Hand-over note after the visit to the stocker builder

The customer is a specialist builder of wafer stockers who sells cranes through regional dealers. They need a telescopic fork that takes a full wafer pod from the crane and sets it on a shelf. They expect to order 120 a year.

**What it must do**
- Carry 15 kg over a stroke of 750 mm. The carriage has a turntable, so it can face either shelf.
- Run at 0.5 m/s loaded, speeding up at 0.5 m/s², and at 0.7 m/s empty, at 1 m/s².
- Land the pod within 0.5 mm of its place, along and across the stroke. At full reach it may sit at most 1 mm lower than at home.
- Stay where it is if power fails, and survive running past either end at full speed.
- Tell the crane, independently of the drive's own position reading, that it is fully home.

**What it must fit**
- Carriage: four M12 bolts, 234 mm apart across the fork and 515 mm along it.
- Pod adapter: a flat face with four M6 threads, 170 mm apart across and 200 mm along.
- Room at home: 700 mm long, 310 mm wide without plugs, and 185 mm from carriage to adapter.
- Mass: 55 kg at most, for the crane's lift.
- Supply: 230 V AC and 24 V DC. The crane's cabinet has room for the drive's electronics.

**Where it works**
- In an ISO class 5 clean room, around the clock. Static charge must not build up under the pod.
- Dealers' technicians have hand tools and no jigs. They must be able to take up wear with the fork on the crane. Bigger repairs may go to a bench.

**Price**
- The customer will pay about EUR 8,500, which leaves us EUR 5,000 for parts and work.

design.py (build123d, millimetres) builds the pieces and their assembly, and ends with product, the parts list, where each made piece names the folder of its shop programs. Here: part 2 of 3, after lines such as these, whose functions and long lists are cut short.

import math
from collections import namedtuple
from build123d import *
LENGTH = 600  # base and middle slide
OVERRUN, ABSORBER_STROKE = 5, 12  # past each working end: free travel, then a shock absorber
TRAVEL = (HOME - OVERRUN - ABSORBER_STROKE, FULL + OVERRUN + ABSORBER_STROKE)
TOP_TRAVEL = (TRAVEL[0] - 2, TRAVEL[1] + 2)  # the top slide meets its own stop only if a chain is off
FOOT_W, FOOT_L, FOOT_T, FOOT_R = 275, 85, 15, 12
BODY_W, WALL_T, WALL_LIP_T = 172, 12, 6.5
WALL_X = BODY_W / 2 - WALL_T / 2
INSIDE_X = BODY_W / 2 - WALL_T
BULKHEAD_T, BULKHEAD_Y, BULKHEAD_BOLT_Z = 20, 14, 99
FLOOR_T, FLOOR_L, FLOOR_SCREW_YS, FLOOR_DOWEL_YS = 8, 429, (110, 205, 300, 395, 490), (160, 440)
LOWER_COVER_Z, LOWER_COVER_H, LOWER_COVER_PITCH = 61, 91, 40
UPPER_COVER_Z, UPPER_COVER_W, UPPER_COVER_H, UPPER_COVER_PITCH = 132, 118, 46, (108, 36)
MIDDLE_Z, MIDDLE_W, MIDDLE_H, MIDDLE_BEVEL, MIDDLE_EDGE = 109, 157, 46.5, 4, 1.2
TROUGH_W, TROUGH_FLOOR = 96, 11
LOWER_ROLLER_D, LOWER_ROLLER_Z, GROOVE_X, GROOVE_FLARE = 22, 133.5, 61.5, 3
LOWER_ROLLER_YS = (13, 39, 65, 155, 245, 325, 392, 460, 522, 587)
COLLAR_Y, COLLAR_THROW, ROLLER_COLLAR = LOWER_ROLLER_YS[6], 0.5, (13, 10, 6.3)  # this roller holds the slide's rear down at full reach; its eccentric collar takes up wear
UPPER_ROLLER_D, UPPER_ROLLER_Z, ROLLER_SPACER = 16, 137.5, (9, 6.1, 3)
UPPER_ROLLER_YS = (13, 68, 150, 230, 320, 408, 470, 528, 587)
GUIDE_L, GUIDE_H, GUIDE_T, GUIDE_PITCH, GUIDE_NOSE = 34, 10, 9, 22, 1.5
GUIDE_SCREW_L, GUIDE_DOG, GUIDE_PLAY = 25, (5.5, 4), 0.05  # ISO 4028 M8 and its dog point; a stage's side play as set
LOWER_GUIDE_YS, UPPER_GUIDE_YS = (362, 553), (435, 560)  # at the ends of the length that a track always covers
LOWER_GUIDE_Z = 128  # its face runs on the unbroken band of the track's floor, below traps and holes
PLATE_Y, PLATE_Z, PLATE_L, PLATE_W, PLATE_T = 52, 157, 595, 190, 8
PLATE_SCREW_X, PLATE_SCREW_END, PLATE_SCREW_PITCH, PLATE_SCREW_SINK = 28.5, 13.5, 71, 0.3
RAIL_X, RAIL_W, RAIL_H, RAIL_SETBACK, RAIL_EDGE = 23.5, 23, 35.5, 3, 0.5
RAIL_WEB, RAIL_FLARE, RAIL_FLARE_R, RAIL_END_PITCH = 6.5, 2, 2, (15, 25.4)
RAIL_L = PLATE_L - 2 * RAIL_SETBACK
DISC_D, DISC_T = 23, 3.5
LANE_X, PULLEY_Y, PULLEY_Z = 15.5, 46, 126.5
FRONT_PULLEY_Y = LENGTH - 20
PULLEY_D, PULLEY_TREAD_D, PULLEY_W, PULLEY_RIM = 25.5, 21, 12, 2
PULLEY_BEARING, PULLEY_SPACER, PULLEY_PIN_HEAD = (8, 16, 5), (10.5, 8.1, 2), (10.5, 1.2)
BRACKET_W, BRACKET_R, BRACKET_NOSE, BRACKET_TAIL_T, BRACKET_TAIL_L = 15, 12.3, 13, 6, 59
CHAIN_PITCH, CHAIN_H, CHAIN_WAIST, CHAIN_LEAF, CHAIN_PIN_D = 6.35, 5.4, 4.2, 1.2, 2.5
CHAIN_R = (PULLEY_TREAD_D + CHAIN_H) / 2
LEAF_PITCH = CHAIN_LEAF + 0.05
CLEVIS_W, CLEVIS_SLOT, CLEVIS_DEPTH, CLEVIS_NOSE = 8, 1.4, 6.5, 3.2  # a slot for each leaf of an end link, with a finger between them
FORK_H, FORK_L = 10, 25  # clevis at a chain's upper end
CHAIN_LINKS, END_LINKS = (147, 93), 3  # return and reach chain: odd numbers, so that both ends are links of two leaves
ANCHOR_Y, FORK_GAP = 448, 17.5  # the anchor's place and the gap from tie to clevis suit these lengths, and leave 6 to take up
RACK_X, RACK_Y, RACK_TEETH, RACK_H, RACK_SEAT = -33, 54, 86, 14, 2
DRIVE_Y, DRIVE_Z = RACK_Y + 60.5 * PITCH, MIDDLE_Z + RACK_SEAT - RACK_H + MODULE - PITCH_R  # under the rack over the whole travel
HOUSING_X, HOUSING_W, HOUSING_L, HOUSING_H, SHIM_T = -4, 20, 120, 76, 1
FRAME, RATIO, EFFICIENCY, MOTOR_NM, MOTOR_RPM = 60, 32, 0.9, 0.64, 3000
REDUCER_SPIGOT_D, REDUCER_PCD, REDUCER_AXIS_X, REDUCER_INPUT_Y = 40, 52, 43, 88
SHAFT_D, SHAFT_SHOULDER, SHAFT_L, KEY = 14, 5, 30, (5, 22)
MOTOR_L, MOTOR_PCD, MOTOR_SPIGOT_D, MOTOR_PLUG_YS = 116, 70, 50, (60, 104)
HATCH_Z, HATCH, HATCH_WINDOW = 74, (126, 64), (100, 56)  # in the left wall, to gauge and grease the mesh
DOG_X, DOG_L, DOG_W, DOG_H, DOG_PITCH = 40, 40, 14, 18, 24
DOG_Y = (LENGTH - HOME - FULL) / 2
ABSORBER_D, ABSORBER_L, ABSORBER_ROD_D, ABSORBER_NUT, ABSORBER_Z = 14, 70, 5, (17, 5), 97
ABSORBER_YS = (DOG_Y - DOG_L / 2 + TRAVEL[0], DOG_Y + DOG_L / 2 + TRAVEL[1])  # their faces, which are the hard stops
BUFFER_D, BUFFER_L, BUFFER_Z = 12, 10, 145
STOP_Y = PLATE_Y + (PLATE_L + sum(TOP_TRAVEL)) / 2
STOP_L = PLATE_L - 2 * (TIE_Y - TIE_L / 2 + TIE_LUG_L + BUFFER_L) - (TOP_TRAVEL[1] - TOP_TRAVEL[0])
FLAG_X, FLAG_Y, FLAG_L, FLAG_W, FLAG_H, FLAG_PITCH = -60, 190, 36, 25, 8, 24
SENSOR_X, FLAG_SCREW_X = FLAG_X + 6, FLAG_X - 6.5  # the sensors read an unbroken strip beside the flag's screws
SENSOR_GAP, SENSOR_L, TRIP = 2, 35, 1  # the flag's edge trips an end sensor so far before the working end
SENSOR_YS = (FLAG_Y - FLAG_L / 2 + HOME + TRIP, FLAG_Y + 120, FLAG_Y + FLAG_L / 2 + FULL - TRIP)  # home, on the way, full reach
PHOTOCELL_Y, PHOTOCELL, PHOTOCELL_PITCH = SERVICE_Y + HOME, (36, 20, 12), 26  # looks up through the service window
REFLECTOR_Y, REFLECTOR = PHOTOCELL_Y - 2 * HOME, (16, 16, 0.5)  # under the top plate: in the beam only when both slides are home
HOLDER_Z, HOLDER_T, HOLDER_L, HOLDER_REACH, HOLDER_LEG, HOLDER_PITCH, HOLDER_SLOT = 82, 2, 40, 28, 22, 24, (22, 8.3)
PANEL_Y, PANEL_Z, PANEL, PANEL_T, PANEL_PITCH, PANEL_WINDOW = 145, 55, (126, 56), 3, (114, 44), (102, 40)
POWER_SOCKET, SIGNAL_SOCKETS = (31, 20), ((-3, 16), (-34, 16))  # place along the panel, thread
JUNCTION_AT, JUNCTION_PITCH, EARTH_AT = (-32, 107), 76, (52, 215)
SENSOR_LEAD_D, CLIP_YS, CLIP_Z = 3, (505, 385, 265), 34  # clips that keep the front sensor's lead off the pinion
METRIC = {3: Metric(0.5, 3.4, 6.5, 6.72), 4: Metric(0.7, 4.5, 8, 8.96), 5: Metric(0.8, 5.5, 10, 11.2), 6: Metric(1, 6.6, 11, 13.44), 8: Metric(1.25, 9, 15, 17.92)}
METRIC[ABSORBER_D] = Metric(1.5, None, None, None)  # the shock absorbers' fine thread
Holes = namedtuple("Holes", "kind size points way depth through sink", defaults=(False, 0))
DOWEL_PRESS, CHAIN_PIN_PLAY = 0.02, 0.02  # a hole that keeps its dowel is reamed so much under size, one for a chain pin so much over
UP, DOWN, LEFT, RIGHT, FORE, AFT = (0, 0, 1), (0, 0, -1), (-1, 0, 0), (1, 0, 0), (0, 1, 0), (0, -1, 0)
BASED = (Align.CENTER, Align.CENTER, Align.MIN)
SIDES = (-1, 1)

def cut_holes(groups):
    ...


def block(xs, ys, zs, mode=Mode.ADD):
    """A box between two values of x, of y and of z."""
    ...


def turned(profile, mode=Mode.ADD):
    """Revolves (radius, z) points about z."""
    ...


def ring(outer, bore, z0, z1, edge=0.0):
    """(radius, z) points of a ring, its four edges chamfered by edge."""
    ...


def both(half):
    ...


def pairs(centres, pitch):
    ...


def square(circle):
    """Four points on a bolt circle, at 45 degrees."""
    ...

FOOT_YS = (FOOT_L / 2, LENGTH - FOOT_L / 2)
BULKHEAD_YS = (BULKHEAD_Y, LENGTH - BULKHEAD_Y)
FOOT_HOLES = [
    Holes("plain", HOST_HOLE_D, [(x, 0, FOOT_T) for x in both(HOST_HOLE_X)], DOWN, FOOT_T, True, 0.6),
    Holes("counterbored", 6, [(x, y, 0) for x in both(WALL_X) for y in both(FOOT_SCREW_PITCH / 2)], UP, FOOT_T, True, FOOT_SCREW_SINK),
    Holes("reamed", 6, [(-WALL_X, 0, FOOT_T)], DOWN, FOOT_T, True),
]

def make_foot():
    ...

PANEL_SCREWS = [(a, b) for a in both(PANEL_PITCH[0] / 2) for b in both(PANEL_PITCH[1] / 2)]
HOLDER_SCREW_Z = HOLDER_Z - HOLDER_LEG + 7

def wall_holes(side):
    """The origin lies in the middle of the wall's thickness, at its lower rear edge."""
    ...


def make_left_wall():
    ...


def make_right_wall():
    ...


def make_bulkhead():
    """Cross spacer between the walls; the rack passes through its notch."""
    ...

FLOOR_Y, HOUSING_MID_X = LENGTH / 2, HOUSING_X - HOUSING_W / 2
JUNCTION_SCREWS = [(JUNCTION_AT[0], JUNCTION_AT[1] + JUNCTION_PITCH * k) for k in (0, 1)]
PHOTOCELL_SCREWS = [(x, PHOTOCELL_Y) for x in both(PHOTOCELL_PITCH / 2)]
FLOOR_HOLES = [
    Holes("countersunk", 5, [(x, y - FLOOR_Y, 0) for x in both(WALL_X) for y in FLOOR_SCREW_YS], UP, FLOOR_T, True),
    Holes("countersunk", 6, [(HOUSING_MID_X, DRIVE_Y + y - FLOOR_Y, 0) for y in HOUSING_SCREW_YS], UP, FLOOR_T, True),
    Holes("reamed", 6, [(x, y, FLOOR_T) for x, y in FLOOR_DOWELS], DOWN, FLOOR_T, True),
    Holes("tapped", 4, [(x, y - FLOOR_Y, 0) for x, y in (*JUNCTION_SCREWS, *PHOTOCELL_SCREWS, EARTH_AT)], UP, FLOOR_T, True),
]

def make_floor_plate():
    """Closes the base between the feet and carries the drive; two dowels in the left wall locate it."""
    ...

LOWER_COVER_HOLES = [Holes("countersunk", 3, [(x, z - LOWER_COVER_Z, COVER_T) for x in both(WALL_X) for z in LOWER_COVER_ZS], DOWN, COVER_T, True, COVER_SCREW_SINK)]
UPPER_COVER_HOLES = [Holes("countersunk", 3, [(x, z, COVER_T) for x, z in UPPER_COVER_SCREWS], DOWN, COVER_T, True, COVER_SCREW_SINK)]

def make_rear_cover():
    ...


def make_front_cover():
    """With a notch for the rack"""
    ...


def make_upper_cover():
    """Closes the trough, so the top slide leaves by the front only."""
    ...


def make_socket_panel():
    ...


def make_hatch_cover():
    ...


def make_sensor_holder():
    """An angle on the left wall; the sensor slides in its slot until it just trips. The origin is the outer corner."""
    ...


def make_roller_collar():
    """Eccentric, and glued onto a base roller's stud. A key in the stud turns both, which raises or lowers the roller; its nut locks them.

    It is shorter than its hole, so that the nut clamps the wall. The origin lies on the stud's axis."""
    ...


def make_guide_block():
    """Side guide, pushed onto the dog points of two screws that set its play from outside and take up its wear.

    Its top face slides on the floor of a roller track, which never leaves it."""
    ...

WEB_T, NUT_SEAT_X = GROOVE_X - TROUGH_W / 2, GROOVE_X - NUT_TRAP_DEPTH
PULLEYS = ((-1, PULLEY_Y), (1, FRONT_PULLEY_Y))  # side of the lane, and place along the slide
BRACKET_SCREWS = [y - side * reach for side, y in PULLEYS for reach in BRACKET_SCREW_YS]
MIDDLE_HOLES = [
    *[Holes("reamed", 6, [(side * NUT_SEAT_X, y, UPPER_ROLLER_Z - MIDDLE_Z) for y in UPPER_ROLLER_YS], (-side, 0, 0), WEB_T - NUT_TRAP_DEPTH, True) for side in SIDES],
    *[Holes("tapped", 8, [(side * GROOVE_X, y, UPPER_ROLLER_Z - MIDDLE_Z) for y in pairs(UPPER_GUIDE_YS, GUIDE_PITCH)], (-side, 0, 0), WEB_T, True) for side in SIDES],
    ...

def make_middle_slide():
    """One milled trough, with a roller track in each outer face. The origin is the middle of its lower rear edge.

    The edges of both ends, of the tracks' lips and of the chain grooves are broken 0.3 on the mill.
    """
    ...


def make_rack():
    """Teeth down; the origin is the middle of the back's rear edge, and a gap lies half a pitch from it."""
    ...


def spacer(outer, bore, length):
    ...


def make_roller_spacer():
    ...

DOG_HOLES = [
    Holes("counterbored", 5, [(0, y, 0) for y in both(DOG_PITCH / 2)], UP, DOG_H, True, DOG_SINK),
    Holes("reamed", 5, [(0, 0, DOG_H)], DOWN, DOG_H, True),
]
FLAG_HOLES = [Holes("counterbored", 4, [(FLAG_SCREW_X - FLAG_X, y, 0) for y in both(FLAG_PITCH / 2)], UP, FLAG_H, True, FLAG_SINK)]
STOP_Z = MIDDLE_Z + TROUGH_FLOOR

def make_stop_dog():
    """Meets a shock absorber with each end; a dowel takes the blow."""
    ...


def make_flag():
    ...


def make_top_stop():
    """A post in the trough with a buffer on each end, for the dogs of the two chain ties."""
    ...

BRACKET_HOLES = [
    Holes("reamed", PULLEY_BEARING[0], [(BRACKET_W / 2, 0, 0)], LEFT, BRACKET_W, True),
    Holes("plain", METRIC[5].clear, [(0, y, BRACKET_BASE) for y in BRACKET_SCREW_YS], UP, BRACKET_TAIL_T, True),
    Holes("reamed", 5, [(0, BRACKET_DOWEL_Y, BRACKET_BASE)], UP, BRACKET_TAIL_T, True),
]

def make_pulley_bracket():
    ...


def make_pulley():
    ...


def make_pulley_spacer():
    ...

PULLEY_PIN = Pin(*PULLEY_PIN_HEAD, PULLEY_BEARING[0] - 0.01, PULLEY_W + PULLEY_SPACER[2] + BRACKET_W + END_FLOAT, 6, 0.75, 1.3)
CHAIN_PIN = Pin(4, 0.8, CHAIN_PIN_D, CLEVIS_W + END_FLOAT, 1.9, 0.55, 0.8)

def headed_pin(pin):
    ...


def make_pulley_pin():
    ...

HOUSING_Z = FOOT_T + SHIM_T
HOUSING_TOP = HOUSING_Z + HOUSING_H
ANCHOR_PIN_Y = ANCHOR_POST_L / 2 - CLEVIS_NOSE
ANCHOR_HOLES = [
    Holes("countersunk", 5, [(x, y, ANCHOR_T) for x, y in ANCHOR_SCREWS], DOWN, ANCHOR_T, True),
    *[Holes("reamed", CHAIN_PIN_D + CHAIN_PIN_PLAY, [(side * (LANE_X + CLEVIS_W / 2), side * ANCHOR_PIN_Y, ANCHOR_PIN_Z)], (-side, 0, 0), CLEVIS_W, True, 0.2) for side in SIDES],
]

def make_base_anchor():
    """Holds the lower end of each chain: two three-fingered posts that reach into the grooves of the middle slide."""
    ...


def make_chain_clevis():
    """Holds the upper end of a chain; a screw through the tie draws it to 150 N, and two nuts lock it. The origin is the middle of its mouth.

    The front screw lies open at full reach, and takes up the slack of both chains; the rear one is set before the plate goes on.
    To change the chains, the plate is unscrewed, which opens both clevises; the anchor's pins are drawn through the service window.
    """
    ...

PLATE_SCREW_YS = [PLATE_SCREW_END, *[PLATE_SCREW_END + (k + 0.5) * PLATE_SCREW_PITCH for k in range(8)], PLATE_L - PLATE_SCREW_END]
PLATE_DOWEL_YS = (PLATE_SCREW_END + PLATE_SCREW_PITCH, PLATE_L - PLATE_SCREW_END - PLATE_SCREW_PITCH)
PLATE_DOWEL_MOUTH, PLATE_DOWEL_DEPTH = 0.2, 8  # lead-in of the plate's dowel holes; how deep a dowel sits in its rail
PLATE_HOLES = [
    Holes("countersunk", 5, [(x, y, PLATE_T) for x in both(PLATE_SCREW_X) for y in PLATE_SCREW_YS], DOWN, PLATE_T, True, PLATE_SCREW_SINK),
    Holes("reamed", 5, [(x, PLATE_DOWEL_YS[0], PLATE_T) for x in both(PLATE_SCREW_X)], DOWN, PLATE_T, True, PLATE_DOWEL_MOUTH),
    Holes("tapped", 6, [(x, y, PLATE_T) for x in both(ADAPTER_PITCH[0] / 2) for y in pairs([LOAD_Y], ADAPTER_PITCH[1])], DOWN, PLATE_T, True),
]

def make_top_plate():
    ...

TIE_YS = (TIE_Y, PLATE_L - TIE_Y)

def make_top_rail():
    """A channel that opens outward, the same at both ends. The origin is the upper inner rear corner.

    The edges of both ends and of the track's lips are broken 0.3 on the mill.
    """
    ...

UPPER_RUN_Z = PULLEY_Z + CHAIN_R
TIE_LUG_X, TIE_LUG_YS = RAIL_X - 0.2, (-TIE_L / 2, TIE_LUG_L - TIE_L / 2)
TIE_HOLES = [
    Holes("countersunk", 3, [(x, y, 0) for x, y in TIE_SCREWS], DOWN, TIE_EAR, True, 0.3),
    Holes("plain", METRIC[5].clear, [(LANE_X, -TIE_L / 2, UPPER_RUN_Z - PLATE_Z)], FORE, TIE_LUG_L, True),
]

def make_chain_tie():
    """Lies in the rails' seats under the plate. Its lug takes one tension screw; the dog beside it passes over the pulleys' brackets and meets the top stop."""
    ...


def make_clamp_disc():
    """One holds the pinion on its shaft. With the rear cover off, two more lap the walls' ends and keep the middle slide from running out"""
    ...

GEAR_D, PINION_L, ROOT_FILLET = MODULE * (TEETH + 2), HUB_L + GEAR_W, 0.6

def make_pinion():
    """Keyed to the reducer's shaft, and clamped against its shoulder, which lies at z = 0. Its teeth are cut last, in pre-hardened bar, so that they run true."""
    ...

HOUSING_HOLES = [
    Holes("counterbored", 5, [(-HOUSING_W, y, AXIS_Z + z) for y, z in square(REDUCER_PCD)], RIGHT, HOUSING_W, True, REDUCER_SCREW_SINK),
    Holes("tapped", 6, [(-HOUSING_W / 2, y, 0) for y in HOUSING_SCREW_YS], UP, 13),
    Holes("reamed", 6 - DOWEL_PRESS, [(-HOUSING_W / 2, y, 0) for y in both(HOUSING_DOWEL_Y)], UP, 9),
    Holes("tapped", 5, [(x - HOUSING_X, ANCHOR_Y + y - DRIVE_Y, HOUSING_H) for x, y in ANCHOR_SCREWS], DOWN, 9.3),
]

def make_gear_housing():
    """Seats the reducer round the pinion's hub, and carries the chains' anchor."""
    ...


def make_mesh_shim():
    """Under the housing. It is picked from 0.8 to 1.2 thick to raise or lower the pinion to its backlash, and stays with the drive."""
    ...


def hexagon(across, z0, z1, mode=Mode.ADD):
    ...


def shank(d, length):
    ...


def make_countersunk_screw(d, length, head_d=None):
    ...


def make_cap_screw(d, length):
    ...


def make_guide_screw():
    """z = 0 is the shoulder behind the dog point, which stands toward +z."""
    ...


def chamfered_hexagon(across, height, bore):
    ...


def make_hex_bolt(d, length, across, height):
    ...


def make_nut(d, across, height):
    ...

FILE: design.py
def make_dowel(d, length):
    with BuildPart() as dowel:
        Cylinder(d / 2, length, align=BASED)
        chamfer(dowel.edges().filter_by(GeomType.CIRCLE), d / 10)
    return dowel.part


def make_clip(groove, outer, thickness):
    with BuildPart() as clip:
        turned(ring(outer, groove, 0, thickness))
        Box(outer, 0.85 * groove, thickness, align=(Align.MIN, Align.CENTER, Align.MIN), mode=Mode.SUBTRACT)
    return clip.part


# A stud roller: ring, its width, the needle race, the stud and its length from the shoulder.
# The KR22 is ordered with its stud cut short and threaded to suit, so that it ends flush with a thin nut.
# Both have a hexagon socket at each end, so that a straight key turns or holds them from outside.
Roller = namedtuple("Roller", "d width race stud length")
LOWER_ROLLER, UPPER_ROLLER, ROLLER_SIDE = Roller(LOWER_ROLLER_D, 12, 15, 10, 13.5), Roller(UPPER_ROLLER_D, 11, 11, 6, 16), 0.6


def make_roller_stud(roller):
    top = roller.width + 2 * ROLLER_SIDE
    with BuildPart() as stud:
        turned([*shank(roller.stud, roller.length), (roller.stud / 2, 0), (roller.race / 2, 0), (roller.race / 2, top), (0, top)])
        for end in (top - 3, -roller.length):
            hexagon(3, end, end + 3, Mode.SUBTRACT)
    return stud.part


def make_roller_ring(roller):
    with BuildPart() as tyre:
        turned(ring(roller.d, roller.race + 0.04, ROLLER_SIDE, ROLLER_SIDE + roller.width, 0.3))
    return tyre.part


def chain_pins(lower, upper):
    """(y, z) of the pins, from the lower run round the pulley's -y side to the upper run, which hold so many links."""
    step = 2 * math.asin(CHAIN_PITCH / 2 / CHAIN_R)
    wrap = int(math.pi / step)
    angles = [math.pi + (wrap / 2 - k) * step for k in range(wrap + 1)]
    arc = [(CHAIN_R * math.cos(a), CHAIN_R * math.sin(a)) for a in angles]
    start = arc[0][0] + math.sqrt(CHAIN_PITCH**2 - (CHAIN_R + arc[0][1]) ** 2)
    return [(start + k * CHAIN_PITCH, -CHAIN_R) for k in reversed(range(lower))] + arc + [(start + k * CHAIN_PITCH, CHAIN_R) for k in range(upper)]


def make_leaf_chain(pins):
    """Laced 2 x 3: links of two leaves alternate with links of three. The first link's eye is open, for a connecting pin."""
    with BuildPart(mode=Mode.PRIVATE) as leaf:
        with BuildSketch(Plane.YZ.offset(-CHAIN_LEAF / 2)):
            with Locations((0, 0), (CHAIN_PITCH, 0)):
                Circle(CHAIN_H / 2)
            Rectangle(CHAIN_PITCH, CHAIN_WAIST, align=(Align.MIN, Align.CENTER))
        extrude(amount=CHAIN_LEAF)
    with BuildPart() as chain:
        with BuildSketch(Plane.YZ.offset(-3.1 * CHAIN_LEAF)):
            with Locations(*pins[1:-1]):
                Circle(CHAIN_PIN_D / 2)
        extrude(amount=6.2 * CHAIN_LEAF)
        with Locations(*[Location((layer * LEAF_PITCH, *a), (math.degrees(math.atan2(b[1] - a[1], b[0] - a[0])), 0, 0))
                         for k, (a, b) in enumerate(zip(pins, pins[1:])) for layer in ((-1, 1), (-2, 0, 2))[k % 2]]):
            add(leaf.part)
        cut_holes([Holes("plain", CHAIN_PIN_D + CHAIN_PIN_PLAY, [(-CLEVIS_W / 2, *pins[0])], RIGHT, CLEVIS_W, True)])
    return chain.part


MOTOR_CORNER, CLAMP_X, CLAMP_Z, CLAMP_SEAT = 12.5, 10.5, 13, 4


def make_reducer_case():
    """Planetary stage at the input, spiral bevel at the output. The origin is the middle of the output flange, which faces -x."""
    half, input_plane = FRAME / 2, Plane.XZ.offset(REDUCER_INPUT_Y).shift_origin((REDUCER_AXIS_X, -REDUCER_INPUT_Y, 0))
    with BuildPart() as case:
        with BuildSketch(Plane.YZ):
            RectangleRounded(FRAME, FRAME, 5)
        extrude(amount=REDUCER_AXIS_X + half)
        with BuildSketch(Plane.YZ):
            Circle(REDUCER_SPIGOT_D / 2)
        extrude(amount=-3)
        with BuildSketch(input_plane):
            RectangleRounded(FRAME, FRAME, 4)
        extrude(amount=-26)
        with BuildSketch(input_plane):
            Circle(half - 2)
        extrude(amount=half - 5 - REDUCER_INPUT_Y)
        cut_holes([
            Holes("plain", 17.04, [(-3, 0, 0)], RIGHT, 66, True),
            Holes("plain", MOTOR_SPIGOT_D, [input_plane.origin], FORE, 4, True),
            Holes("plain", 34, [input_plane.origin], FORE, 22, True),
            Holes("plain", 28.04, [input_plane.origin], FORE, 34, True),
            Holes("plain", 9, [input_plane.origin + (0, CLAMP_Z, -CLAMP_X)], LEFT, half, True),
            Holes("plain", 12.04, [input_plane.origin], FORE, REDUCER_INPUT_Y, True),
            Holes("plain", 5, [(0, y, z) for y, z in square(REDUCER_PCD)], RIGHT, 10, True),
            Holes("plain", 5, [input_plane.origin + (x, 0, z) for x, z in square(MOTOR_PCD)], FORE, 12, True),
        ])
    return case.part


KEY_AT, KEYSEAT_DEPTH, SHAFT_END_THREAD = SHAFT_SHOULDER + SHAFT_L / 2, 3, 14


def make_reducer_output():
    """z = 0 is the flange's face."""
    end = SHAFT_SHOULDER + SHAFT_L
    with BuildPart() as shaft:
        turned([(0, -59.9), (8.5, -59.9), (8.5, SHAFT_SHOULDER), (SHAFT_D / 2, SHAFT_SHOULDER), (SHAFT_D / 2, end - 0.6), (SHAFT_D / 2 - 0.6, end),
                (2.5, end), (2.5, end - SHAFT_END_THREAD), (0, end - SHAFT_END_THREAD)])
        add(make_key().moved(Pos(SHAFT_D / 2 - KEYSEAT_DEPTH, 0, KEY_AT)), mode=Mode.SUBTRACT)
    return shaft.part


def make_key():
    with BuildPart() as key:
        with BuildSketch(Plane.YZ):
            SlotOverall(KEY[1], KEY[0], rotation=90)
        extrude(amount=KEY[0])
    return key.part


def make_reducer_input():
    """Clamping hub and sun shaft; z = 0 is the motor's flange."""
    with BuildPart() as shaft:
        turned([(SHAFT_D / 2, 6), (16, 6), (16, 20), (14, 20), (14, 33.9), (6, 33.9), (6, REDUCER_INPUT_Y - 9), (0, REDUCER_INPUT_Y - 9), (0, SHAFT_L + 1), (SHAFT_D / 2, SHAFT_L + 1)])
        block((0, 16), both(0.5), (6, SHAFT_L), Mode.SUBTRACT)
        cut_holes([Holes("counterbored", 4, [(CLAMP_X, 16, CLAMP_Z)], AFT, 16, True, 16 - CLAMP_SEAT), Holes("plain", 4, [(CLAMP_X, 0, CLAMP_Z)], AFT, 16, True)])
    return shaft.part


MOTOR_FLANGE_T, MOTOR_PLUG = 7, (16, 20, 12)


def make_motor_case():
    """Stator, brake and encoder behind a 60 mm flange at z = 0; the two keyed plugs stand on +y."""
    with BuildPart() as case:
        with BuildSketch():
            RectangleRounded(FRAME, FRAME, 4)
        extrude(amount=-MOTOR_FLANGE_T)
        for start, end, width in ((MOTOR_FLANGE_T, 58, FRAME), (58, 92, FRAME - 1), (92, MOTOR_L, FRAME - 4)):
            with BuildSketch(Plane.XY.offset(-start)):
                Rectangle(width, width)
                with Locations(*square(MOTOR_PCD + 14)):
                    Circle(MOTOR_CORNER, mode=Mode.SUBTRACT)
            extrude(amount=start - end)
        Cylinder(MOTOR_SPIGOT_D / 2, 3, align=BASED)
        for x, y in zip(both(9), MOTOR_PLUG_YS):
            block((x - MOTOR_PLUG[0] / 2, x + MOTOR_PLUG[0] / 2), (FRAME / 2 - 3, FRAME / 2 + MOTOR_PLUG[2]), (-y - MOTOR_PLUG[1] / 2, -y + MOTOR_PLUG[1] / 2))
        turned([(0, 3), (7.52, 3), (7.52, -12), (15.5, -12), (15.5, -54), (7.52, -54), (7.52, -100), (0, -100)], Mode.SUBTRACT)
        cut_holes([Holes("plain", METRIC[5].clear, [(x, y, 0) for x, y in square(MOTOR_PCD)], DOWN, MOTOR_FLANGE_T, True)])
    return case.part


def make_motor_rotor():
    with BuildPart() as rotor:
        turned([(0, SHAFT_L), (SHAFT_D / 2, SHAFT_L), (SHAFT_D / 2, 3), (7.5, 3), (7.5, -12.1), (15, -12.1), (15, -53.9), (7.5, -53.9), (7.5, -99.9), (0, -99.9)])
    return rotor.part


ROD_INSIDE = 8


def make_shock_absorber():
    """Threaded body; its face at z = 0 is the hard stop."""
    bore, depth = ABSORBER_ROD_D / 2 + 0.02, ROD_INSIDE + ABSORBER_STROKE + 0.1
    with BuildPart() as body:
        turned([*shank(ABSORBER_D, ABSORBER_L), (ABSORBER_D / 2, -1), (ABSORBER_D / 2 - 1, 0), (bore, 0), (bore, -depth), (0, -depth)])
    return body.part


def make_absorber_rod():
    """Right out, where the absorber's own spring keeps it."""
    with BuildPart() as rod:
        with Locations((0, 0, -ROD_INSIDE)):
            Cylinder(ABSORBER_ROD_D / 2, ROD_INSIDE + ABSORBER_STROKE, align=BASED)
    return rod.part


def make_buffer():
    with BuildPart() as buffer:
        turned([*shank(4, 10), (2, 0), (BUFFER_D / 2, 0), (BUFFER_D / 2, BUFFER_L - 1), (BUFFER_D / 2 - 1, BUFFER_L), (0, BUFFER_L)])
    return buffer.part


def make_sensor():
    """The sensing face is at z = 0."""
    with BuildPart() as sensor:
        turned([(0, 0), (3.5, 0), (4, -0.5), (4, 5 - SENSOR_L), (3, 5 - SENSOR_L), (2.5, -SENSOR_L), (0, -SENSOR_L)])
    return sensor.part


def make_photocell():
    """Flat housing, with its lens on top."""
    with BuildPart() as cell:
        with BuildSketch():
            RectangleRounded(*PHOTOCELL[:2], 2)
            with Locations(*[(x, 0) for x in both(PHOTOCELL_PITCH / 2)]):
                Circle(METRIC[4].clear / 2, mode=Mode.SUBTRACT)
        extrude(amount=PHOTOCELL[2])
        Cylinder(5, PHOTOCELL[2] + 1, align=BASED)
    return cell.part


def make_reflector():
    with BuildPart() as foil:
        Box(*REFLECTOR, align=BASED)
    return foil.part


SOCKET_THREAD_L = 13


def make_socket(thread, barrel, pins):
    """Keyed panel connector; its collar bears on z = 0."""
    with BuildPart() as socket:
        chamfered_hexagon(thread + 4, 3.5, 0)
        turned([(0, -SOCKET_THREAD_L), (thread / 2, -SOCKET_THREAD_L), (thread / 2, 1), (barrel / 2, 1), (barrel / 2, 15), (barrel / 2 - 1.5, 15), (barrel / 2 - 1.5, 5), (0, 5)])
        with Locations((0, 0, 5)):
            with PolarLocations(barrel / 4.5, pins):
                Cylinder(barrel / 24, 7, align=BASED)
        block((barrel / 2 - 2.4, barrel / 2 - 1), both(0.7), (5, 14))
    return socket.part


JUNCTION, JUNCTION_PORT_YS = (22, 88, 14), (-24, -8, 8, 24)


def make_junction_box():
    """Passive distributor, with the sensors' four M8 plugs on top and the trunk on its +x side."""
    with BuildPart() as box:
        with BuildSketch():
            RectangleRounded(*JUNCTION[:2], 4)
            with Locations(*[(0, y) for y in both(JUNCTION_PITCH / 2)]):
                Circle(METRIC[4].clear / 2, mode=Mode.SUBTRACT)
        extrude(amount=JUNCTION[2])
        with Locations(*[Plane(origin=(0, y, JUNCTION[2]), z_dir=UP) for y in JUNCTION_PORT_YS]):
            Cylinder(4.5, 14, align=BASED)
        with Locations(Plane(origin=(JUNCTION[0] / 2, 0, JUNCTION[2] / 2), z_dir=RIGHT)):
            Cylinder(5, 8, align=BASED)
    return box.part


CLIP_EYE, CLIP_T = (8, 2.6), 2  # the lead's distance from the screw, and from the wall


def make_cable_clip():
    reach, r = CLIP_EYE
    with BuildPart() as clip:
        with BuildSketch(Plane.XZ):
            with Locations((-reach, 0)):
                Rectangle(reach + 5, CLIP_T, align=(Align.MIN, Align.MIN))
            with Locations((-reach, r)):
                Circle(r)
                Circle(SENSOR_LEAD_D / 2, mode=Mode.SUBTRACT)
        extrude(amount=5, both=True)
        cut_holes([Holes("plain", METRIC[4].clear, [(0, 0, 0)], UP, CLIP_T, True)])
    return clip.part


LUG_T, EARTH_WASHER = 0.8, (8, 4.3, 0.5)


def make_earth_lug():
    with BuildPart() as lug:
        turned(ring(*EARTH_WASHER[:2], 0, LUG_T))
        block((-9, -3), both(1.5), (0, LUG_T))
        block((-16, -8), both(2), (0, 4))
    return lug.part


def aim(point, way, across=None):
    """Places a piece at point, with its z along way and its x along across."""
    return Location(Plane(origin=point, z_dir=way, x_dir=across))


def heads(place, holes):
    """Where the screws of these holes sit, in a piece that stands at place."""
    out = -Vector(holes.way)
    return [place * aim(Vector(point) - out * holes.sink, out) for point in holes.points]


def dowels(place, holes, depth):
    """Where the dowels of these holes sit, when they reach depth into them."""
    return [place * aim(Vector(point) + Vector(holes.way) * depth, -Vector(holes.way)) for point in holes.points]


def copies(name, *numbers):
    return [f"{name}-{n}" for n in numbers]


def run(name, last, first=1):
    return copies(name, *range(first, last + 1))


def put(names, way=UP, travel=30):
    return {"put": [names] if isinstance(names, str) else names, "from": way, "travel": travel}


def thread(male, d, pitch, start, end):
    return {"male": male, "d": d, "pitch": pitch, "from": start, "to": end}


if __name__ == "__main__":
    # ---- Where the pieces stand ----
    feet_at = [Pos(0, y, 0) for y in FOOT_YS]
    walls_at = {side: Pos(side * WALL_X, 0, FOOT_T) for side in SIDES}
    in_wall = {side: wall_holes(side) for side in SIDES}
    floor_at = Pos(0, FLOOR_Y, FOOT_T - FLOOR_T)
    rear_cover_at, front_cover_at = aim((0, 0, LOWER_COVER_Z), AFT, RIGHT), aim((0, LENGTH, LOWER_COVER_Z), FORE, LEFT)
    upper_cover_at = aim((0, 0, UPPER_COVER_Z), AFT, RIGHT)
    panel_at = aim((BODY_W / 2, PANEL_Y, PANEL_Z), RIGHT, FORE)
    middle_at, plate_at = Pos(0, 0, MIDDLE_Z), Pos(0, PLATE_Y, PLATE_Z)
    ties_at = [Pos(0, PLATE_Y + y, PLATE_Z) * Rot(0, 0, turn) for y, turn in zip(reversed(TIE_YS), (180, 0))]  # for the rear chain, for the front chain
    hatch_at = aim((-BODY_W / 2, DRIVE_Y, HATCH_Z), LEFT, FORE)
    housing_at, anchor_at = Pos(HOUSING_X, DRIVE_Y, HOUSING_Z), Pos(0, ANCHOR_Y, HOUSING_TOP)
    dog_at, flag_at = Pos(DOG_X, DOG_Y, MIDDLE_Z - DOG_H), Pos(FLAG_X, FLAG_Y, MIDDLE_Z - FLAG_H)
    absorbers_at = [aim((DOG_X, y, ABSORBER_Z), way, RIGHT) for y, way in zip(ABSORBER_YS, (FORE, AFT))]
    bolts_at = [aim((side * BODY_W / 2, y, BULKHEAD_BOLT_Z), (side, 0, 0), UP) for side in SIDES for y in BULKHEAD_YS]
    lip_x = BODY_W / 2 - WALL_LIP_T
    lower_at = [aim((side * lip_x, y, LOWER_ROLLER_Z), (-side, 0, 0), FORE) for side in SIDES for y in LOWER_ROLLER_YS]
    upper_at = [aim((side * TROUGH_W / 2, y, UPPER_ROLLER_Z), (-side, 0, 0), FORE) for side in SIDES for y in UPPER_ROLLER_YS]
    lower_guides_at = [aim((side * (GROOVE_X + GUIDE_PLAY / 2 + GUIDE_T), y, LOWER_GUIDE_Z), (-side, 0, 0), FORE) for side in SIDES for y in LOWER_GUIDE_YS]
    upper_guides_at = [aim((side * (RAIL_X + RAIL_WEB + GUIDE_PLAY / 2 + GUIDE_T), y, UPPER_ROLLER_Z), (-side, 0, 0), FORE) for side in SIDES for y in UPPER_GUIDE_YS]
    brackets_at = [Pos(0, y, PULLEY_Z) * Rot(0, 0, 90 * (side + 1)) for side, y in PULLEYS]
    pulleys_at = [place * aim((-LANE_X - PULLEY_W / 2, 0, 0), RIGHT, FORE) for place in brackets_at]
    clevises_at = [place * aim((LANE_X, TIE_LUG_YS[1] + FORK_GAP + FORK_L, UPPER_RUN_Z - PLATE_Z), AFT, RIGHT) for place in ties_at]
    # The four chain ends: return and reach chain on the anchor, then on their clevises. Each pin has its head toward the fork's middle.
    eyes = [Vector(side * LANE_X, ANCHOR_Y + side * ANCHOR_PIN_Y, PULLEY_Z - CHAIN_R) for side in SIDES] + [(place * Pos(Z=CLEVIS_NOSE)).position for place in clevises_at]
    chain_ends_at = [Pos(eye) * Rot(0, 0, 90 * (side - 1)) for eye, side in zip(eyes, 2 * SIDES)]
    chain_pins_at = [place * aim((-CLEVIS_W / 2, 0, 0), RIGHT, DOWN) for place in chain_ends_at]
    sensor_z = MIDDLE_Z - FLAG_H - SENSOR_GAP
    sockets_at = [panel_at * Pos(place, 0, PANEL_T) for place, _ in (POWER_SOCKET, *SIGNAL_SOCKETS)]
    junction_y = JUNCTION_AT[1] + JUNCTION_PITCH / 2
    shaft_at = aim((HOUSING_X, DRIVE_Y, DRIVE_Z), LEFT, UP)
    pinion_at = shaft_at * Pos(Z=SHAFT_SHOULDER)
    motor_at = aim((HOUSING_X + REDUCER_AXIS_X, DRIVE_Y - REDUCER_INPUT_Y, DRIVE_Z), FORE, DOWN)

    load_z, disc_screw_l, lean = PLATE_Z + PLATE_T, 16, 24
    flat_disc_at = aim((-21.5, 139, load_z), DOWN)
    leaning_at = Pos(-2.5, 148, load_z) * Rot(0, 0, -25) * Pos(0, -2 * math.cos(math.radians(lean)), 2 * math.sin(math.radians(lean))) * Rot(-lean, 0, 0)
    leaning_disc_z = (DISC_D / 2 - 2) * math.tan(math.radians(lean))

    # ---- The pieces that come in several copies ----
    foot, bulkhead, holder, guide, rail = make_foot(), make_bulkhead(), make_sensor_holder(), make_guide_block(), make_top_rail()
    bracket, pulley, pulley_pin, pulley_spacer = make_pulley_bracket(), make_pulley(), make_pulley_pin(), make_pulley_spacer()
    roller_spacer, roller_collar, clevis, disc = make_roller_spacer(), make_roller_collar(), make_chain_clevis(), make_clamp_disc()
    lower_stud, lower_ring, upper_stud, upper_ring = (make(roller) for roller in (LOWER_ROLLER, UPPER_ROLLER) for make in (make_roller_stud, make_roller_ring))
    roller_washer, roller_nut, upper_nut = spacer(20, 10.5, 2), make_nut(10, 16, 5), make_nut(6, 10, 5.2)
    tension_nut, thin_nut, guide_screw, cable_clip = make_nut(5, 8, 4.7), make_nut(8, 13, 4), make_guide_screw(), make_cable_clip()
    sunk = {size: make_countersunk_screw(*size) for size in ((3, 8), (3, 10), (5, 14), (5, 16), (5, 20), (6, 20), (6, 25))}
    cap = {size: make_cap_screw(*size) for size in ((4, 8), (4, 10), (4, 12), (4, 20), (5, 16), (5, 20), (6, 20))}
    dowel = {size: make_dowel(*size) for size in ((5, 12), (6, 16))}
    bolt, bolt_washer, buffer, sensor = make_hex_bolt(8, 30, 13, 5.3), spacer(16, 8.4, 1.6), make_buffer(), make_sensor()
    absorber, absorber_rod, absorber_nut = make_shock_absorber(), make_absorber_rod(), make_nut(ABSORBER_D, *ABSORBER_NUT)
    pulley_inner, pulley_outer, pulley_clip = spacer(10.6, 8, 5), spacer(16, 10.7, 5), make_clip(6, 12, 0.7)
    chain_end, chain_pin, chain_clip = make_leaf_chain([(k * CHAIN_PITCH, 0) for k in range(END_LINKS + 1)]), headed_pin(CHAIN_PIN), make_clip(1.9, 4.5, 0.5)
    signal_nut = make_nut(16, 19, 3)
    tie, tension_screw, disc_screw = make_chain_tie(), make_hex_bolt(5, 40, 8, 3.5), make_countersunk_screw(5, disc_screw_l, 10)

    # Links are drawn at each chain's ends and where it never leaves the middle slide; the lengths that run on and off with the stroke are plain lines
    shortest = [(eyes[0].Y - TRAVEL[1] - PULLEY_Y, eyes[2].Y + TOP_TRAVEL[0] - PULLEY_Y), (FRONT_PULLEY_Y + TRAVEL[0] - eyes[1].Y, FRONT_PULLEY_Y - TOP_TRAVEL[1] - eyes[3].Y)]
    links = [[int((length - CHAIN_H) / CHAIN_PITCH) - END_LINKS for length in runs] for runs in shortest]

    assembly = Compound(children=[
        *[place * foot for place in feet_at],  # Foot
        walls_at[-1] * make_left_wall(),  # Left wall-1
        walls_at[1] * make_right_wall(),  # Right wall-1
        *[Pos(0, y, FOOT_T) * bulkhead for y in BULKHEAD_YS],  # Bulkhead
        floor_at * make_floor_plate(),  # Floor plate-1
        rear_cover_at * make_rear_cover(),  # Rear cover-1
        front_cover_at * make_front_cover(),  # Front cover-1
        *[p * cap[6, 20] for place in feet_at for p in heads(place, FOOT_HOLES[1])],  # Foot screw
        *[p * dowel[6, 16] for side in SIDES for p in dowels(walls_at[side], in_wall[side][5], 8)[:2]],  # Foot dowel
        *[p * dowel[6, 16] for p in dowels(walls_at[-1], in_wall[-1][5], 8.5)[2:]],  # Floor dowel
        *[place * bolt_washer for place in bolts_at],  # Bulkhead washer
        *[place * Pos(Z=1.6) * bolt for place in bolts_at],  # Bulkhead bolt
        *[p * sunk[6, 25] for side in SIDES for p in heads(walls_at[side], in_wall[side][3])],  # Bulkhead screw
        *[p * sunk[5, 16] for p in heads(floor_at, FLOOR_HOLES[0])],  # Floor screw
        *[p * sunk[3, 8] for place in (rear_cover_at, front_cover_at) for p in heads(place, LOWER_COVER_HOLES[0])],  # Cover screw
        *[p * sunk[3, 8] for p in heads(upper_cover_at, UPPER_COVER_HOLES[0])],  # Cover screw
        *[place * roller_washer for place in lower_at],  # Roller washer
        *[place * Pos(Z=2) * lower_stud for place in lower_at],  # Lower roller stud
        *[place * Pos(Z=2) * lower_ring for place in lower_at],  # Lower roller ring
        *[place * Pos(Z=-(WALL_LIP_T + ROLLER_COLLAR[2]) / 2) * roller_collar for place in lower_at[LOWER_ROLLER_YS.index(COLLAR_Y)::len(LOWER_ROLLER_YS)]],  # Roller collar
        *[place * Pos(Z=-WALL_LIP_T - 5) * roller_nut for place in lower_at],  # Roller nut
        *[place * guide for place in lower_guides_at + upper_guides_at],  # Guide block
        *[place * Pos(X=x) * guide_screw for place in lower_guides_at for x in both(GUIDE_PITCH / 2)],  # Lower guide screw
        *[place * Pos(X=x) * guide_screw for place in upper_guides_at for x in both(GUIDE_PITCH / 2)],  # Upper guide screw
        *[p * thin_nut for side in SIDES for p in heads(walls_at[side], in_wall[side][1])],  # Guide nut
        *[place * absorber for place in absorbers_at],  # Shock absorber
        *[place * absorber_rod for place in absorbers_at],  # Absorber rod
        *[aim((DOG_X, y + way[1] * BULKHEAD_T / 2, ABSORBER_Z), way, RIGHT) * absorber_nut for y, way in zip(BULKHEAD_YS, (FORE, AFT))],  # Absorber nut
        *[Pos(-INSIDE_X, y, HOLDER_Z) * holder for y in SENSOR_YS],  # Sensor holder
        *[aim((HOLDER_T - INSIDE_X, y, HOLDER_SCREW_Z), RIGHT) * cap[4, 8] for y in pairs(SENSOR_YS, HOLDER_PITCH)],  # Holder screw
        *[Pos(SENSOR_X, y, sensor_z) * sensor for y in SENSOR_YS],  # Sensor
        *[Pos(SENSOR_X, y, z) * thin_nut for z in (HOLDER_Z, HOLDER_Z - HOLDER_T - 4) for y in SENSOR_YS],  # Sensor nut
        *[aim((-INSIDE_X, y, CLIP_Z), RIGHT, UP) * cable_clip for y in CLIP_YS],  # Cable clip
        *[aim((CLIP_T - INSIDE_X, y, CLIP_Z), RIGHT) * cap[4, 8] for y in CLIP_YS],  # Clip screw
        hatch_at * make_hatch_cover(),  # Hatch cover-1
        *[hatch_at * Pos(a, b, PANEL_T) * cap[4, 8] for a, b in PANEL_SCREWS],  # Hatch screw
        panel_at * make_socket_panel(),  # Socket panel-1
        *[panel_at * Pos(a, b, PANEL_T) * cap[4, 8] for a, b in PANEL_SCREWS],  # Panel screw
        sockets_at[0] * make_socket(20, 23, 6),  # Power socket-1
        sockets_at[0] * Pos(Z=-PANEL_T - 4) * make_nut(20, 24, 4),  # Power socket nut-1
        sockets_at[1] * make_socket(16, 13, 8),  # Encoder socket-1
        sockets_at[2] * make_socket(16, 13, 12),  # Sensor socket-1
        *[place * Pos(Z=-PANEL_T - 3) * signal_nut for place in sockets_at[1:]],  # Signal socket nut
        Pos(JUNCTION_AT[0], junction_y, FOOT_T) * make_junction_box(),  # Junction box-1
        *[Pos(x, y, FOOT_T + JUNCTION[2]) * cap[4, 20] for x, y in JUNCTION_SCREWS],  # Junction screw
        Pos(0, PHOTOCELL_Y, FOOT_T) * make_photocell(),  # Photocell-1
        *[Pos(x, y, FOOT_T + PHOTOCELL[2]) * cap[4, 20] for x, y in PHOTOCELL_SCREWS],  # Photocell screw
        Pos(*EARTH_AT, FOOT_T) * Rot(0, 0, 45) * make_earth_lug(),  # Earth lug-1
        Pos(*EARTH_AT, FOOT_T + LUG_T) * spacer(*EARTH_WASHER),  # Earth washer-1
        Pos(*EARTH_AT, FOOT_T + LUG_T + EARTH_WASHER[2]) * cap[4, 8],  # Earth screw-1

        housing_at * make_gear_housing(),  # Gear housing-1
        Pos(HOUSING_MID_X, DRIVE_Y, FOOT_T) * make_mesh_shim(),  # Mesh shim-1
        *[p * sunk[6, 20] for p in heads(floor_at, FLOOR_HOLES[1])],  # Housing screw
        *[p * dowel[6, 16] for p in dowels(housing_at, HOUSING_HOLES[2], 8.5)],  # Housing dowel
        Pos(HOUSING_X, DRIVE_Y, DRIVE_Z) * make_reducer_case(),  # Reducer case-1
        shaft_at * make_reducer_output(),  # Reducer output-1
        motor_at * make_reducer_input(),  # Reducer input-1
        *[p * cap[5, 16] for p in heads(housing_at, HOUSING_HOLES[0])],  # Reducer screw

        motor_at * aim((CLAMP_X, CLAMP_SEAT, CLAMP_Z), FORE) * cap[4, 12],  # Clamp screw-1
        motor_at * make_motor_case(),  # Motor case-1
        motor_at * make_motor_rotor(),  # Motor rotor-1
        *[motor_at * aim((x, y, -MOTOR_FLANGE_T), DOWN) * cap[5, 16] for x, y in square(MOTOR_PCD)],  # Motor screw
        shaft_at * Pos(SHAFT_D / 2 - KEYSEAT_DEPTH, 0, KEY_AT) * make_key(),  # Key-1
        pinion_at * make_pinion(),  # Pinion-1
        pinion_at * Pos(Z=PINION_L) * disc,  # Clamp disc-1
        pinion_at * Pos(Z=PINION_L + DISC_T) * sunk[5, 16],  # Shaft screw-1
        anchor_at * make_base_anchor(),  # Base anchor-1
        *[p * sunk[5, 20] for p in heads(anchor_at, ANCHOR_HOLES[0])],  # Anchor screw
        *[place * chain_end for place in chain_ends_at],  # Chain end
        *[place * chain_pin for place in chain_pins_at],  # Chain pin
        *[place * Pos(Z=CHAIN_PIN.grip + 0.03) * chain_clip for place in chain_pins_at],  # Chain clip

        middle_at * make_middle_slide(),  # Middle slide-1
        upper_cover_at * make_upper_cover(),  # Upper cover-1
        Pos(RACK_X, RACK_Y, MIDDLE_Z + RACK_SEAT) * make_rack(),  # Rack-1
        *[p * sunk[5, 14] for p in heads(middle_at, MIDDLE_HOLES[4])],  # Rack screw
        dowels(middle_at, MIDDLE_HOLES[5], 6)[0] * dowel[5, 12],  # Rack dowel-1
        *[place * roller_spacer for place in upper_at],  # Roller spacer
        *[place * Pos(Z=ROLLER_SPACER[2]) * upper_stud for place in upper_at],  # Upper roller stud
        *[place * Pos(Z=ROLLER_SPACER[2]) * upper_ring for place in upper_at],  # Upper roller ring
        *[aim((side * NUT_SEAT_X, y, UPPER_ROLLER_Z), (side, 0, 0), FORE) * upper_nut for side in SIDES for y in UPPER_ROLLER_YS],  # Upper roller nut
        dog_at * make_stop_dog(),  # Stop dog-1
        *[p * cap[5, 20] for p in heads(dog_at, DOG_HOLES[0])],  # Dog screw
        dowels(dog_at, DOG_HOLES[1], 6)[0] * dowel[5, 12],  # Dog dowel-1
        Pos(0, STOP_Y, STOP_Z) * make_top_stop(),  # Top stop-1
        *[p * sunk[5, 20] for p in heads(middle_at, MIDDLE_HOLES[8])],  # Stop screw
        *[aim((0, STOP_Y + way[1] * STOP_L / 2, BUFFER_Z), way) * buffer for way in (FORE, AFT)],  # Buffer
        flag_at * make_flag(),  # Flag-1
        *[p * cap[4, 10] for p in heads(flag_at, FLAG_HOLES[0])],  # Flag screw
        *[place * bracket for place in brackets_at],  # Pulley bracket
        *[Pos(0, y, MIDDLE_Z + TROUGH_FLOOR + BRACKET_TAIL_T) * cap[5, 16] for y in BRACKET_SCREWS],  # Bracket screw
        *[p * dowel[5, 12] for place in brackets_at for p in dowels(place, BRACKET_HOLES[2], 5)],  # Bracket dowel
        *[place * pulley for place in pulleys_at],  # Pulley
        *[place * Pos(Z=z) * pulley_outer for place in pulleys_at for z in (0, PULLEY_W - PULLEY_BEARING[2])],  # Pulley bearing outer
        *[place * Pos(Z=z) * pulley_inner for place in pulleys_at for z in (0, PULLEY_W - PULLEY_BEARING[2])],  # Pulley bearing inner
        *[place * Pos(Z=z) * pulley_spacer for place in pulleys_at for z in (PULLEY_BEARING[2], PULLEY_W)],  # Pulley spacer
        *[place * pulley_pin for place in pulleys_at],  # Pulley pin
        *[place * Pos(Z=PULLEY_PIN.grip + 0.03) * Rot(0, 0, -90) * pulley_clip for place in pulleys_at],  # Pulley clip
        brackets_at[0] * Pos(X=-LANE_X) * make_leaf_chain(chain_pins(*links[0])),  # Return chain-1
        brackets_at[1] * Pos(X=-LANE_X) * make_leaf_chain(chain_pins(*links[1])),  # Reach chain-1

        plate_at * make_top_plate(),  # Top plate-1
        Pos(-RAIL_X, PLATE_Y + RAIL_SETBACK + RAIL_L, PLATE_Z) * Rot(0, 0, 180) * rail,  # Top rail-1
        Pos(RAIL_X, PLATE_Y + RAIL_SETBACK, PLATE_Z) * rail,  # Top rail-2
        *[p * sunk[5, 16] for p in heads(plate_at, PLATE_HOLES[0])],  # Plate screw
        *[plate_at * Pos(x, y, -PLATE_DOWEL_DEPTH) * dowel[5, 12] for x in both(PLATE_SCREW_X) for y in PLATE_DOWEL_YS],  # Plate dowel
        *[place * tie for place in ties_at],  # Chain tie
        *[p * sunk[3, 10] for place in ties_at for p in heads(place, TIE_HOLES[0])],  # Tie screw
        *[place * clevis for place in clevises_at],  # Chain clevis
        *[p * tension_screw for place in ties_at for p in heads(place, TIE_HOLES[1])],  # Tension screw
        *[place * aim((LANE_X, TIE_LUG_YS[1] + y, UPPER_RUN_Z - PLATE_Z), way, UP) * tension_nut for y, way in ((0, FORE), (FORK_GAP, AFT)) for place in ties_at],  # Tension nut
        aim((0, REFLECTOR_Y, PLATE_Z), DOWN) * make_reflector(),  # Reflector-1
        flat_disc_at * Pos(Z=-DISC_T) * disc,  # Clamp disc-2
        flat_disc_at * disc_screw,  # Disc screw-1
        leaning_at * Pos(Z=leaning_disc_z) * disc,  # Clamp disc-3
        leaning_at * Pos(Z=disc_screw_l) * disc_screw,  # Disc screw-2
    ])

    # ---- What each piece is ----
    S235, C45, CRMO, CASE = "mild steel S235", "steel C45", "alloy steel 42CrMo4", "case-hardening steel 16MnCr5"
    STAINLESS, TURNING, ALUMINIUM = "stainless steel 304", "stainless steel 303", "aluminium 6061-T6"
    made = {
        (S235, "nickel"): ("Foot", "Left wall", "Right wall", "Stop dog", "Top stop", "Flag"),
        (C45, "nickel"): ("Pulley bracket", "Base anchor", "Chain tie", "Chain clevis", "Rack", "Pulley pin"),
        (CRMO, "nickel"): ("Middle slide", "Top rail"),
        (CRMO, "steel"): ("Pinion",),
        (CASE, "steel"): ("Pulley",),
        (STAINLESS, "stainless steel"): ("Rear cover", "Front cover", "Upper cover", "Hatch cover", "Socket panel", "Sensor holder", "Mesh shim"),
        (TURNING, "stainless steel"): ("Roller spacer", "Roller collar", "Pulley spacer", "Clamp disc"),
        (ALUMINIUM, "nickel"): ("Top plate",),  # plated, so that static drains through rails and chains to the earthed base
        (ALUMINIUM, "aluminium"): ("Bulkhead", "Floor plate", "Gear housing"),
        ("HDPE", "white plastic"): ("Guide block",),
    }
    standard = {
        "ISO10642 M3x8": ("Cover screw",), "ISO10642 M3x10": ("Tie screw",), "ISO10642 M5x14": ("Rack screw",),
        "ISO10642 M5x16": ("Floor screw", "Shaft screw", "Plate screw"), "ISO10642 M5x20": ("Anchor screw", "Stop screw"),
        "ISO10642 M6x20": ("Housing screw",), "ISO10642 M6x25": ("Bulkhead screw",),
        "ISO4762 M4x8": ("Holder screw", "Clip screw", "Panel screw", "Hatch screw", "Earth screw"), "ISO4762 M4x10": ("Flag screw",), "ISO4762 M4x12": ("Clamp screw",),
        "ISO4762 M4x20": ("Junction screw", "Photocell screw"), "ISO4762 M5x16": ("Reducer screw", "Motor screw", "Bracket screw"), "ISO4762 M5x20": ("Dog screw",), "ISO4762 M6x20": ("Foot screw",),
        "ISO4017 M5x40": ("Tension screw",), "ISO4017 M8x30": ("Bulkhead bolt",), "ISO7089 M8": ("Bulkhead washer",), "ISO7089 M10": ("Roller washer",),
        "ISO4035 M10x1": ("Roller nut",), "ISO4035 M8x1": ("Sensor nut",), "ISO4035 M8": ("Guide nut",), "ISO4032 M5": ("Tension nut",), "ISO4032 M6": ("Upper roller nut",),
        "ISO2338 5x12": ("Rack dowel", "Bracket dowel", "Dog dowel", "Plate dowel"), "ISO2338 6x16": ("Foot dowel", "Floor dowel", "Housing dowel"),
        "DIN6799 6": ("Pulley clip",), "DIN6799 1.9": ("Chain clip",), "BEARING 688": ("Pulley bearing inner", "Pulley bearing outer"),
    }
    lower_roller = "sealed stud track roller KR22 with needle bearing, short stud, hexagon socket at both ends"
    upper_roller = "sealed stud track roller KR16 with needle bearing, hexagon socket at both ends"
    reducer = f"right-angle planetary reducer {RATIO}:1, frame {FRAME}, 44 N m, radial load 1000 N, backlash 6 arcmin"
    damper = f"self-compensating hydraulic shock absorber M{ABSORBER_D}x1.5 with return spring and positive stop, stroke {ABSORBER_STROKE}, 30 J, for 140 to 500 kg"
    leaf_chain, link_grams = f"stainless leaf chain, pitch {CHAIN_PITCH}, lacing 2x3", 1.3
    motor = "AC servo motor 230 V 200 W, 0.64 N m, 3000 rpm, with 24 V holding brake and absolute encoder"
    unit = lambda name, finish, material, grams, *threads: {"bought": name, "finish": finish, "material": material, "grams": grams, **({"threads": list(threads)} if threads else {})}
    motor_screws = [(REDUCER_AXIS_X + x, z) for x, z in square(MOTOR_PCD)]
    units = {
        "Lower roller stud": unit(lower_roller, "steel", "steel", 25, thread(True, 10, 1, (0, 0, -6), (0, 0, -LOWER_ROLLER.length))),
        "Lower roller ring": unit(lower_roller, "steel", "steel", 18),
        "Upper roller stud": unit(upper_roller, "steel", "steel", 11, thread(True, 6, 1, (0, 0, -UPPER_ROLLER.length / 2), (0, 0, -UPPER_ROLLER.length))),
        "Upper roller ring": unit(upper_roller, "steel", "steel", 8),
        "Reducer case": unit(reducer, "aluminium", "aluminium", 1550, *[thread(False, 5, 0.8, (0, y, z), (10, y, z)) for y, z in square(REDUCER_PCD)],
                             *[thread(False, 5, 0.8, (x, -REDUCER_INPUT_Y, z), (x, 12 - REDUCER_INPUT_Y, z)) for x, z in motor_screws]),
        "Reducer output": unit(reducer, "steel", "steel", 150, thread(False, 5, 0.8, (0, 0, SHAFT_SHOULDER + SHAFT_L), (0, 0, SHAFT_SHOULDER + SHAFT_L - SHAFT_END_THREAD))),
        "Reducer input": unit(reducer, "steel", "steel", 150, thread(False, 4, 0.7, (CLAMP_X, -0.5, CLAMP_Z), (CLAMP_X, -10, CLAMP_Z))),
        "Motor case": unit(motor, "black paint", "aluminium", 1000),
        "Motor rotor": unit(motor, "steel", "steel", 300),
        "Key": unit("parallel key DIN 6885 A 5x5x22", "steel", "steel", 4),
        **{name: unit(f"{leaf_chain}, {count} links", "stainless steel", "stainless steel", round(link_grams * (len(chain_pins(*drawn)) - 1)))
           for name, count, drawn in zip(("Return chain", "Reach chain"), CHAIN_LINKS, links)},  # grams of the drawn links only
        "Chain end": unit(f"{leaf_chain}, its last {END_LINKS} links", "stainless steel", "stainless steel", round(link_grams * END_LINKS)),
        "Chain pin": unit(f"hardened connecting pin {CHAIN_PIN_D} for leaf chain, with head and clip groove", "steel", "steel", 0.5),
        **{name: unit(f"set screw with dog point ISO 4028 M8x{GUIDE_SCREW_L}, with locking patch", "stainless steel", "stainless steel", 7, thread(True, 8, 1.25, (0, 0, 0), (0, 0, GUIDE_DOG[1] - GUIDE_SCREW_L)))
           for name in ("Lower guide screw", "Upper guide screw")},
        "Shock absorber": unit(damper, "nickel", "steel", 60, thread(True, ABSORBER_D, 1.5, (0, 0, 0), (0, 0, -ABSORBER_L))),
        "Absorber rod": unit(damper, "chrome", "steel", 4),
        "Absorber nut": unit(f"lock nut M{ABSORBER_D}x1.5", "nickel", "steel", 4, thread(False, ABSORBER_D, 1.5, (0, 0, 0), (0, 0, ABSORBER_NUT[1]))),
        "Photocell": unit("polarised retro-reflective photocell, 24 V PNP, range 20 to 500 mm", "black plastic", "PBT", 15),
        "Reflector": unit("self-adhesive prismatic reflective foil 16x16", "white plastic", "acrylic", 0.2),
        "Disc screw": unit("countersunk socket screw DIN 7991 M5x16", "stainless steel", "stainless steel", 3),
        "Buffer": unit("polyurethane buffer 12x10 with M4 stud", "black rubber", "polyurethane", 3, thread(True, 4, 0.7, (0, 0, 0), (0, 0, -10))),
        "Sensor": unit("inductive proximity sensor M8x1, 24 V PNP, range 3 mm", "nickel", "brass", 15, thread(True, 8, 1, (0, 0, -0.5), (0, 0, 5 - SENSOR_L))),
        "Power socket": unit("panel connector M23, 6 poles, 630 V 28 A, M20x1.5", "nickel", "brass", 55, thread(True, 20, 1.5, (0, 0, 0), (0, 0, -SOCKET_THREAD_L))),
        "Power socket nut": unit("lock nut M20x1.5", "nickel", "brass", 6, thread(False, 20, 1.5, (0, 0, 0), (0, 0, 4))),
        **{name: unit(f"panel connector M12, {poles} poles, 30 V 1.5 A, M16x1.5", "nickel", "brass", 22, thread(True, 16, 1.5, (0, 0, 0), (0, 0, -SOCKET_THREAD_L)))
           for name, poles in (("Encoder socket", 8), ("Sensor socket", 12))},  # unlike, so that 24 V can't be plugged to the encoder
        "Signal socket nut": unit("lock nut M16x1.5", "nickel", "brass", 3, thread(False, 16, 1.5, (0, 0, 0), (0, 0, 3))),
        "Junction box": unit("passive sensor distributor, 4 ports M8, 24 V 2 A", "black plastic", "PA6", 55),
        "Cable clip": unit("P-clip for a 3 mm cable, M4", "white plastic", "PA6", 0.4),
        "Earth washer": unit("serrated lock washer DIN 6798 A 4.3", "stainless steel", "stainless steel", 0.1),
        "Earth lug": unit("ring terminal M4 for 1.5 mm2", "tin", "copper", 1),
    }
    pieces = {name: {"folder": name.lower().replace(" ", "_"), "material": material, "finish": finish} for (material, finish), names in made.items() for name in names}
    pieces |= {name: {"bought": size, "finish": "stainless steel"} for size, names in standard.items() for name in names} | units

    # ---- What moves as one ----
    n_lower, n_upper, n_guides = len(LOWER_ROLLER_YS), len(UPPER_ROLLER_YS), len(LOWER_GUIDE_YS)
    chains, absorbers, pulleys = ["Return chain-1", "Reach chain-1"], ("rear absorber", "front absorber"), ("rear pulley", "front pulley")
    bodies = {
        "base": ["Foot-1"],
        "middle": ["Middle slide-1", "Upper cover-1", *run("Cover screw", 16, 13), "Rack-1", *run("Rack screw", 5), "Rack dowel-1",
                   *[c for name in ("Roller spacer", "Upper roller stud", "Upper roller ring", "Upper roller nut") for c in run(name, 2 * n_upper)],
                   *run("Guide block", 4 * n_guides, 2 * n_guides + 1), *run("Upper guide screw", 4 * n_guides), "Stop dog-1", "Dog dowel-1", "Top stop-1", "Flag-1",
                   *[c for name in ("Dog screw", "Stop screw", "Buffer", "Flag screw", "Pulley bracket", "Bracket dowel", "Pulley pin", "Pulley clip") for c in run(name, 2)], *chains,
                   *[c for name in ("Bracket screw", "Pulley bearing inner", "Pulley spacer") for c in run(name, 4)]],
        "top": ["Top plate-1", *run("Top rail", 2), *run("Plate screw", 2 * len(PLATE_SCREW_YS)), *run("Plate dowel", 4), *run("Chain tie", 2), *run("Tie screw", 8),
                *run("Chain clevis", 2), *run("Tension screw", 2), *run("Tension nut", 4), *[c for name in ("Chain end", "Chain pin", "Chain clip") for c in copies(name, 3, 4)],
                "Reflector-1", "Clamp disc-2", "Disc screw-1"],
        "loose disc": ["Clamp disc-3"],
        "loose screw": ["Disc screw-2"],
        "rotor": ["Motor rotor-1", "Reducer input-1", "Clamp screw-1"],
        "pinion": ["Reducer output-1", "Key-1", "Pinion-1", "Clamp disc-1", "Shaft screw-1"],
        **{name: [f"Absorber rod-{k}"] for k, name in enumerate(absorbers, 1)},
        **{name: [f"Pulley-{k}", *copies("Pulley bearing outer", 2 * k - 1, 2 * k)] for k, name in enumerate(pulleys, 1)},
    }
    # The shaft's screw, the rollers' nuts and the screws of both slides go in with a low-outgassing thread lock.
    guide_screws = run("Lower guide screw", 4 * n_guides) + run("Upper guide screw", 4 * n_guides)
    collared = {f"Lower roller stud-{LOWER_ROLLER_YS.index(COLLAR_Y) + 1 + k * n_lower}": f"Roller collar-{k + 1}" for k in (0, 1)}
    joins = [
        *[[f"Pulley bearing outer-{k}", f"Pulley-{(k + 1) // 2}", "press"] for k in range(1, 5)],
        *[[f"Foot dowel-{k}", "Left wall-1" if k < 3 else "Right wall-1", "press"] for k in range(1, 5)],
        *[[c, "Left wall-1", "press"] for c in run("Floor dowel", 2)],
        *[[c, "Gear housing-1", "press"] for c in run("Housing dowel", 2)],
        *[[c, "Middle slide-1", "press"] for c in ("Rack dowel-1", *run("Bracket dowel", 2), "Dog dowel-1")],
        *[[f"Plate dowel-{k}", f"Top rail-{(k + 1) // 2}", "press"] for k in range(1, 5)],
        *[[screw, f"Guide block-{k // 2 + 1}", "press"] for k, screw in enumerate(guide_screws)],
        *[[f"{name} clip-{k}", f"{name} pin-{k}", "snap"] for name, count in (("Pulley", 2), ("Chain", 4)) for k in range(1, count + 1)],
        *[[f"Chain pin-{k}", eye, "linked"] for k, fork in enumerate(2 * ["Base anchor-1"] + run("Chain clevis", 2), 1) for eye in (f"Chain end-{k}", fork)],
        ["Reducer input-1", "Motor rotor-1", "clamp"],
        ["Reflector-1", "Top plate-1", "glue"],
        *[[collar, stud, "glue"] for stud, collar in collared.items()],
        *[[c, "Top plate-1", "rests"] for c in ("Clamp disc-2", "Disc screw-1")],
    ]

    # ---- Order of assembly ----
    def of_side(name, side, count):
        return run(name, count * (side > 0) + count, count * (side > 0) + 1)

    def roller_steps(stage, washer, side, count, way_in):
        """Each washer or spacer goes onto its stud first."""
        steps = []
        for stud, tyre, seat in zip(*(of_side(name, side, count) for name in (f"{stage} roller stud", f"{stage} roller ring", washer))):
            collar = [put(piece, (side, 0, 0), 20) for on, piece in collared.items() if on == stud]
            steps += [{"group": stud.lower(), "steps": [put([stud, tyre]), put(seat, (side, 0, 0), 20), *collar]}, {"put": [f"@{stud.lower()}"], **way_in}]
        return steps

    def wall_steps(side, name):
        inward, outward = (-side, 0, 0), (side, 0, 0)
        return [put(name), *roller_steps("Lower", "Roller washer", side, n_lower, {"from": inward, "travel": 25}), put(of_side("Roller nut", side, n_lower), outward, 10),
                put(of_side("Lower guide screw", side, 2 * n_guides), outward, 30), put(of_side("Guide block", side, n_guides), inward, 10),
                put(of_side("Guide nut", side, 2 * n_guides), outward, 10), put(of_side("Foot dowel", side, 2), DOWN, 15)]

    def bulkhead_steps(k, inward):
        return [{"group": f"bulkhead {k}", "steps": [put(f"Bulkhead-{k}"), put([f"Shock absorber-{k}", f"Absorber rod-{k}"], inward, 25), put(f"Absorber nut-{k}", inward, 70)]},
                put(f"@bulkhead {k}", RIGHT, 100)]
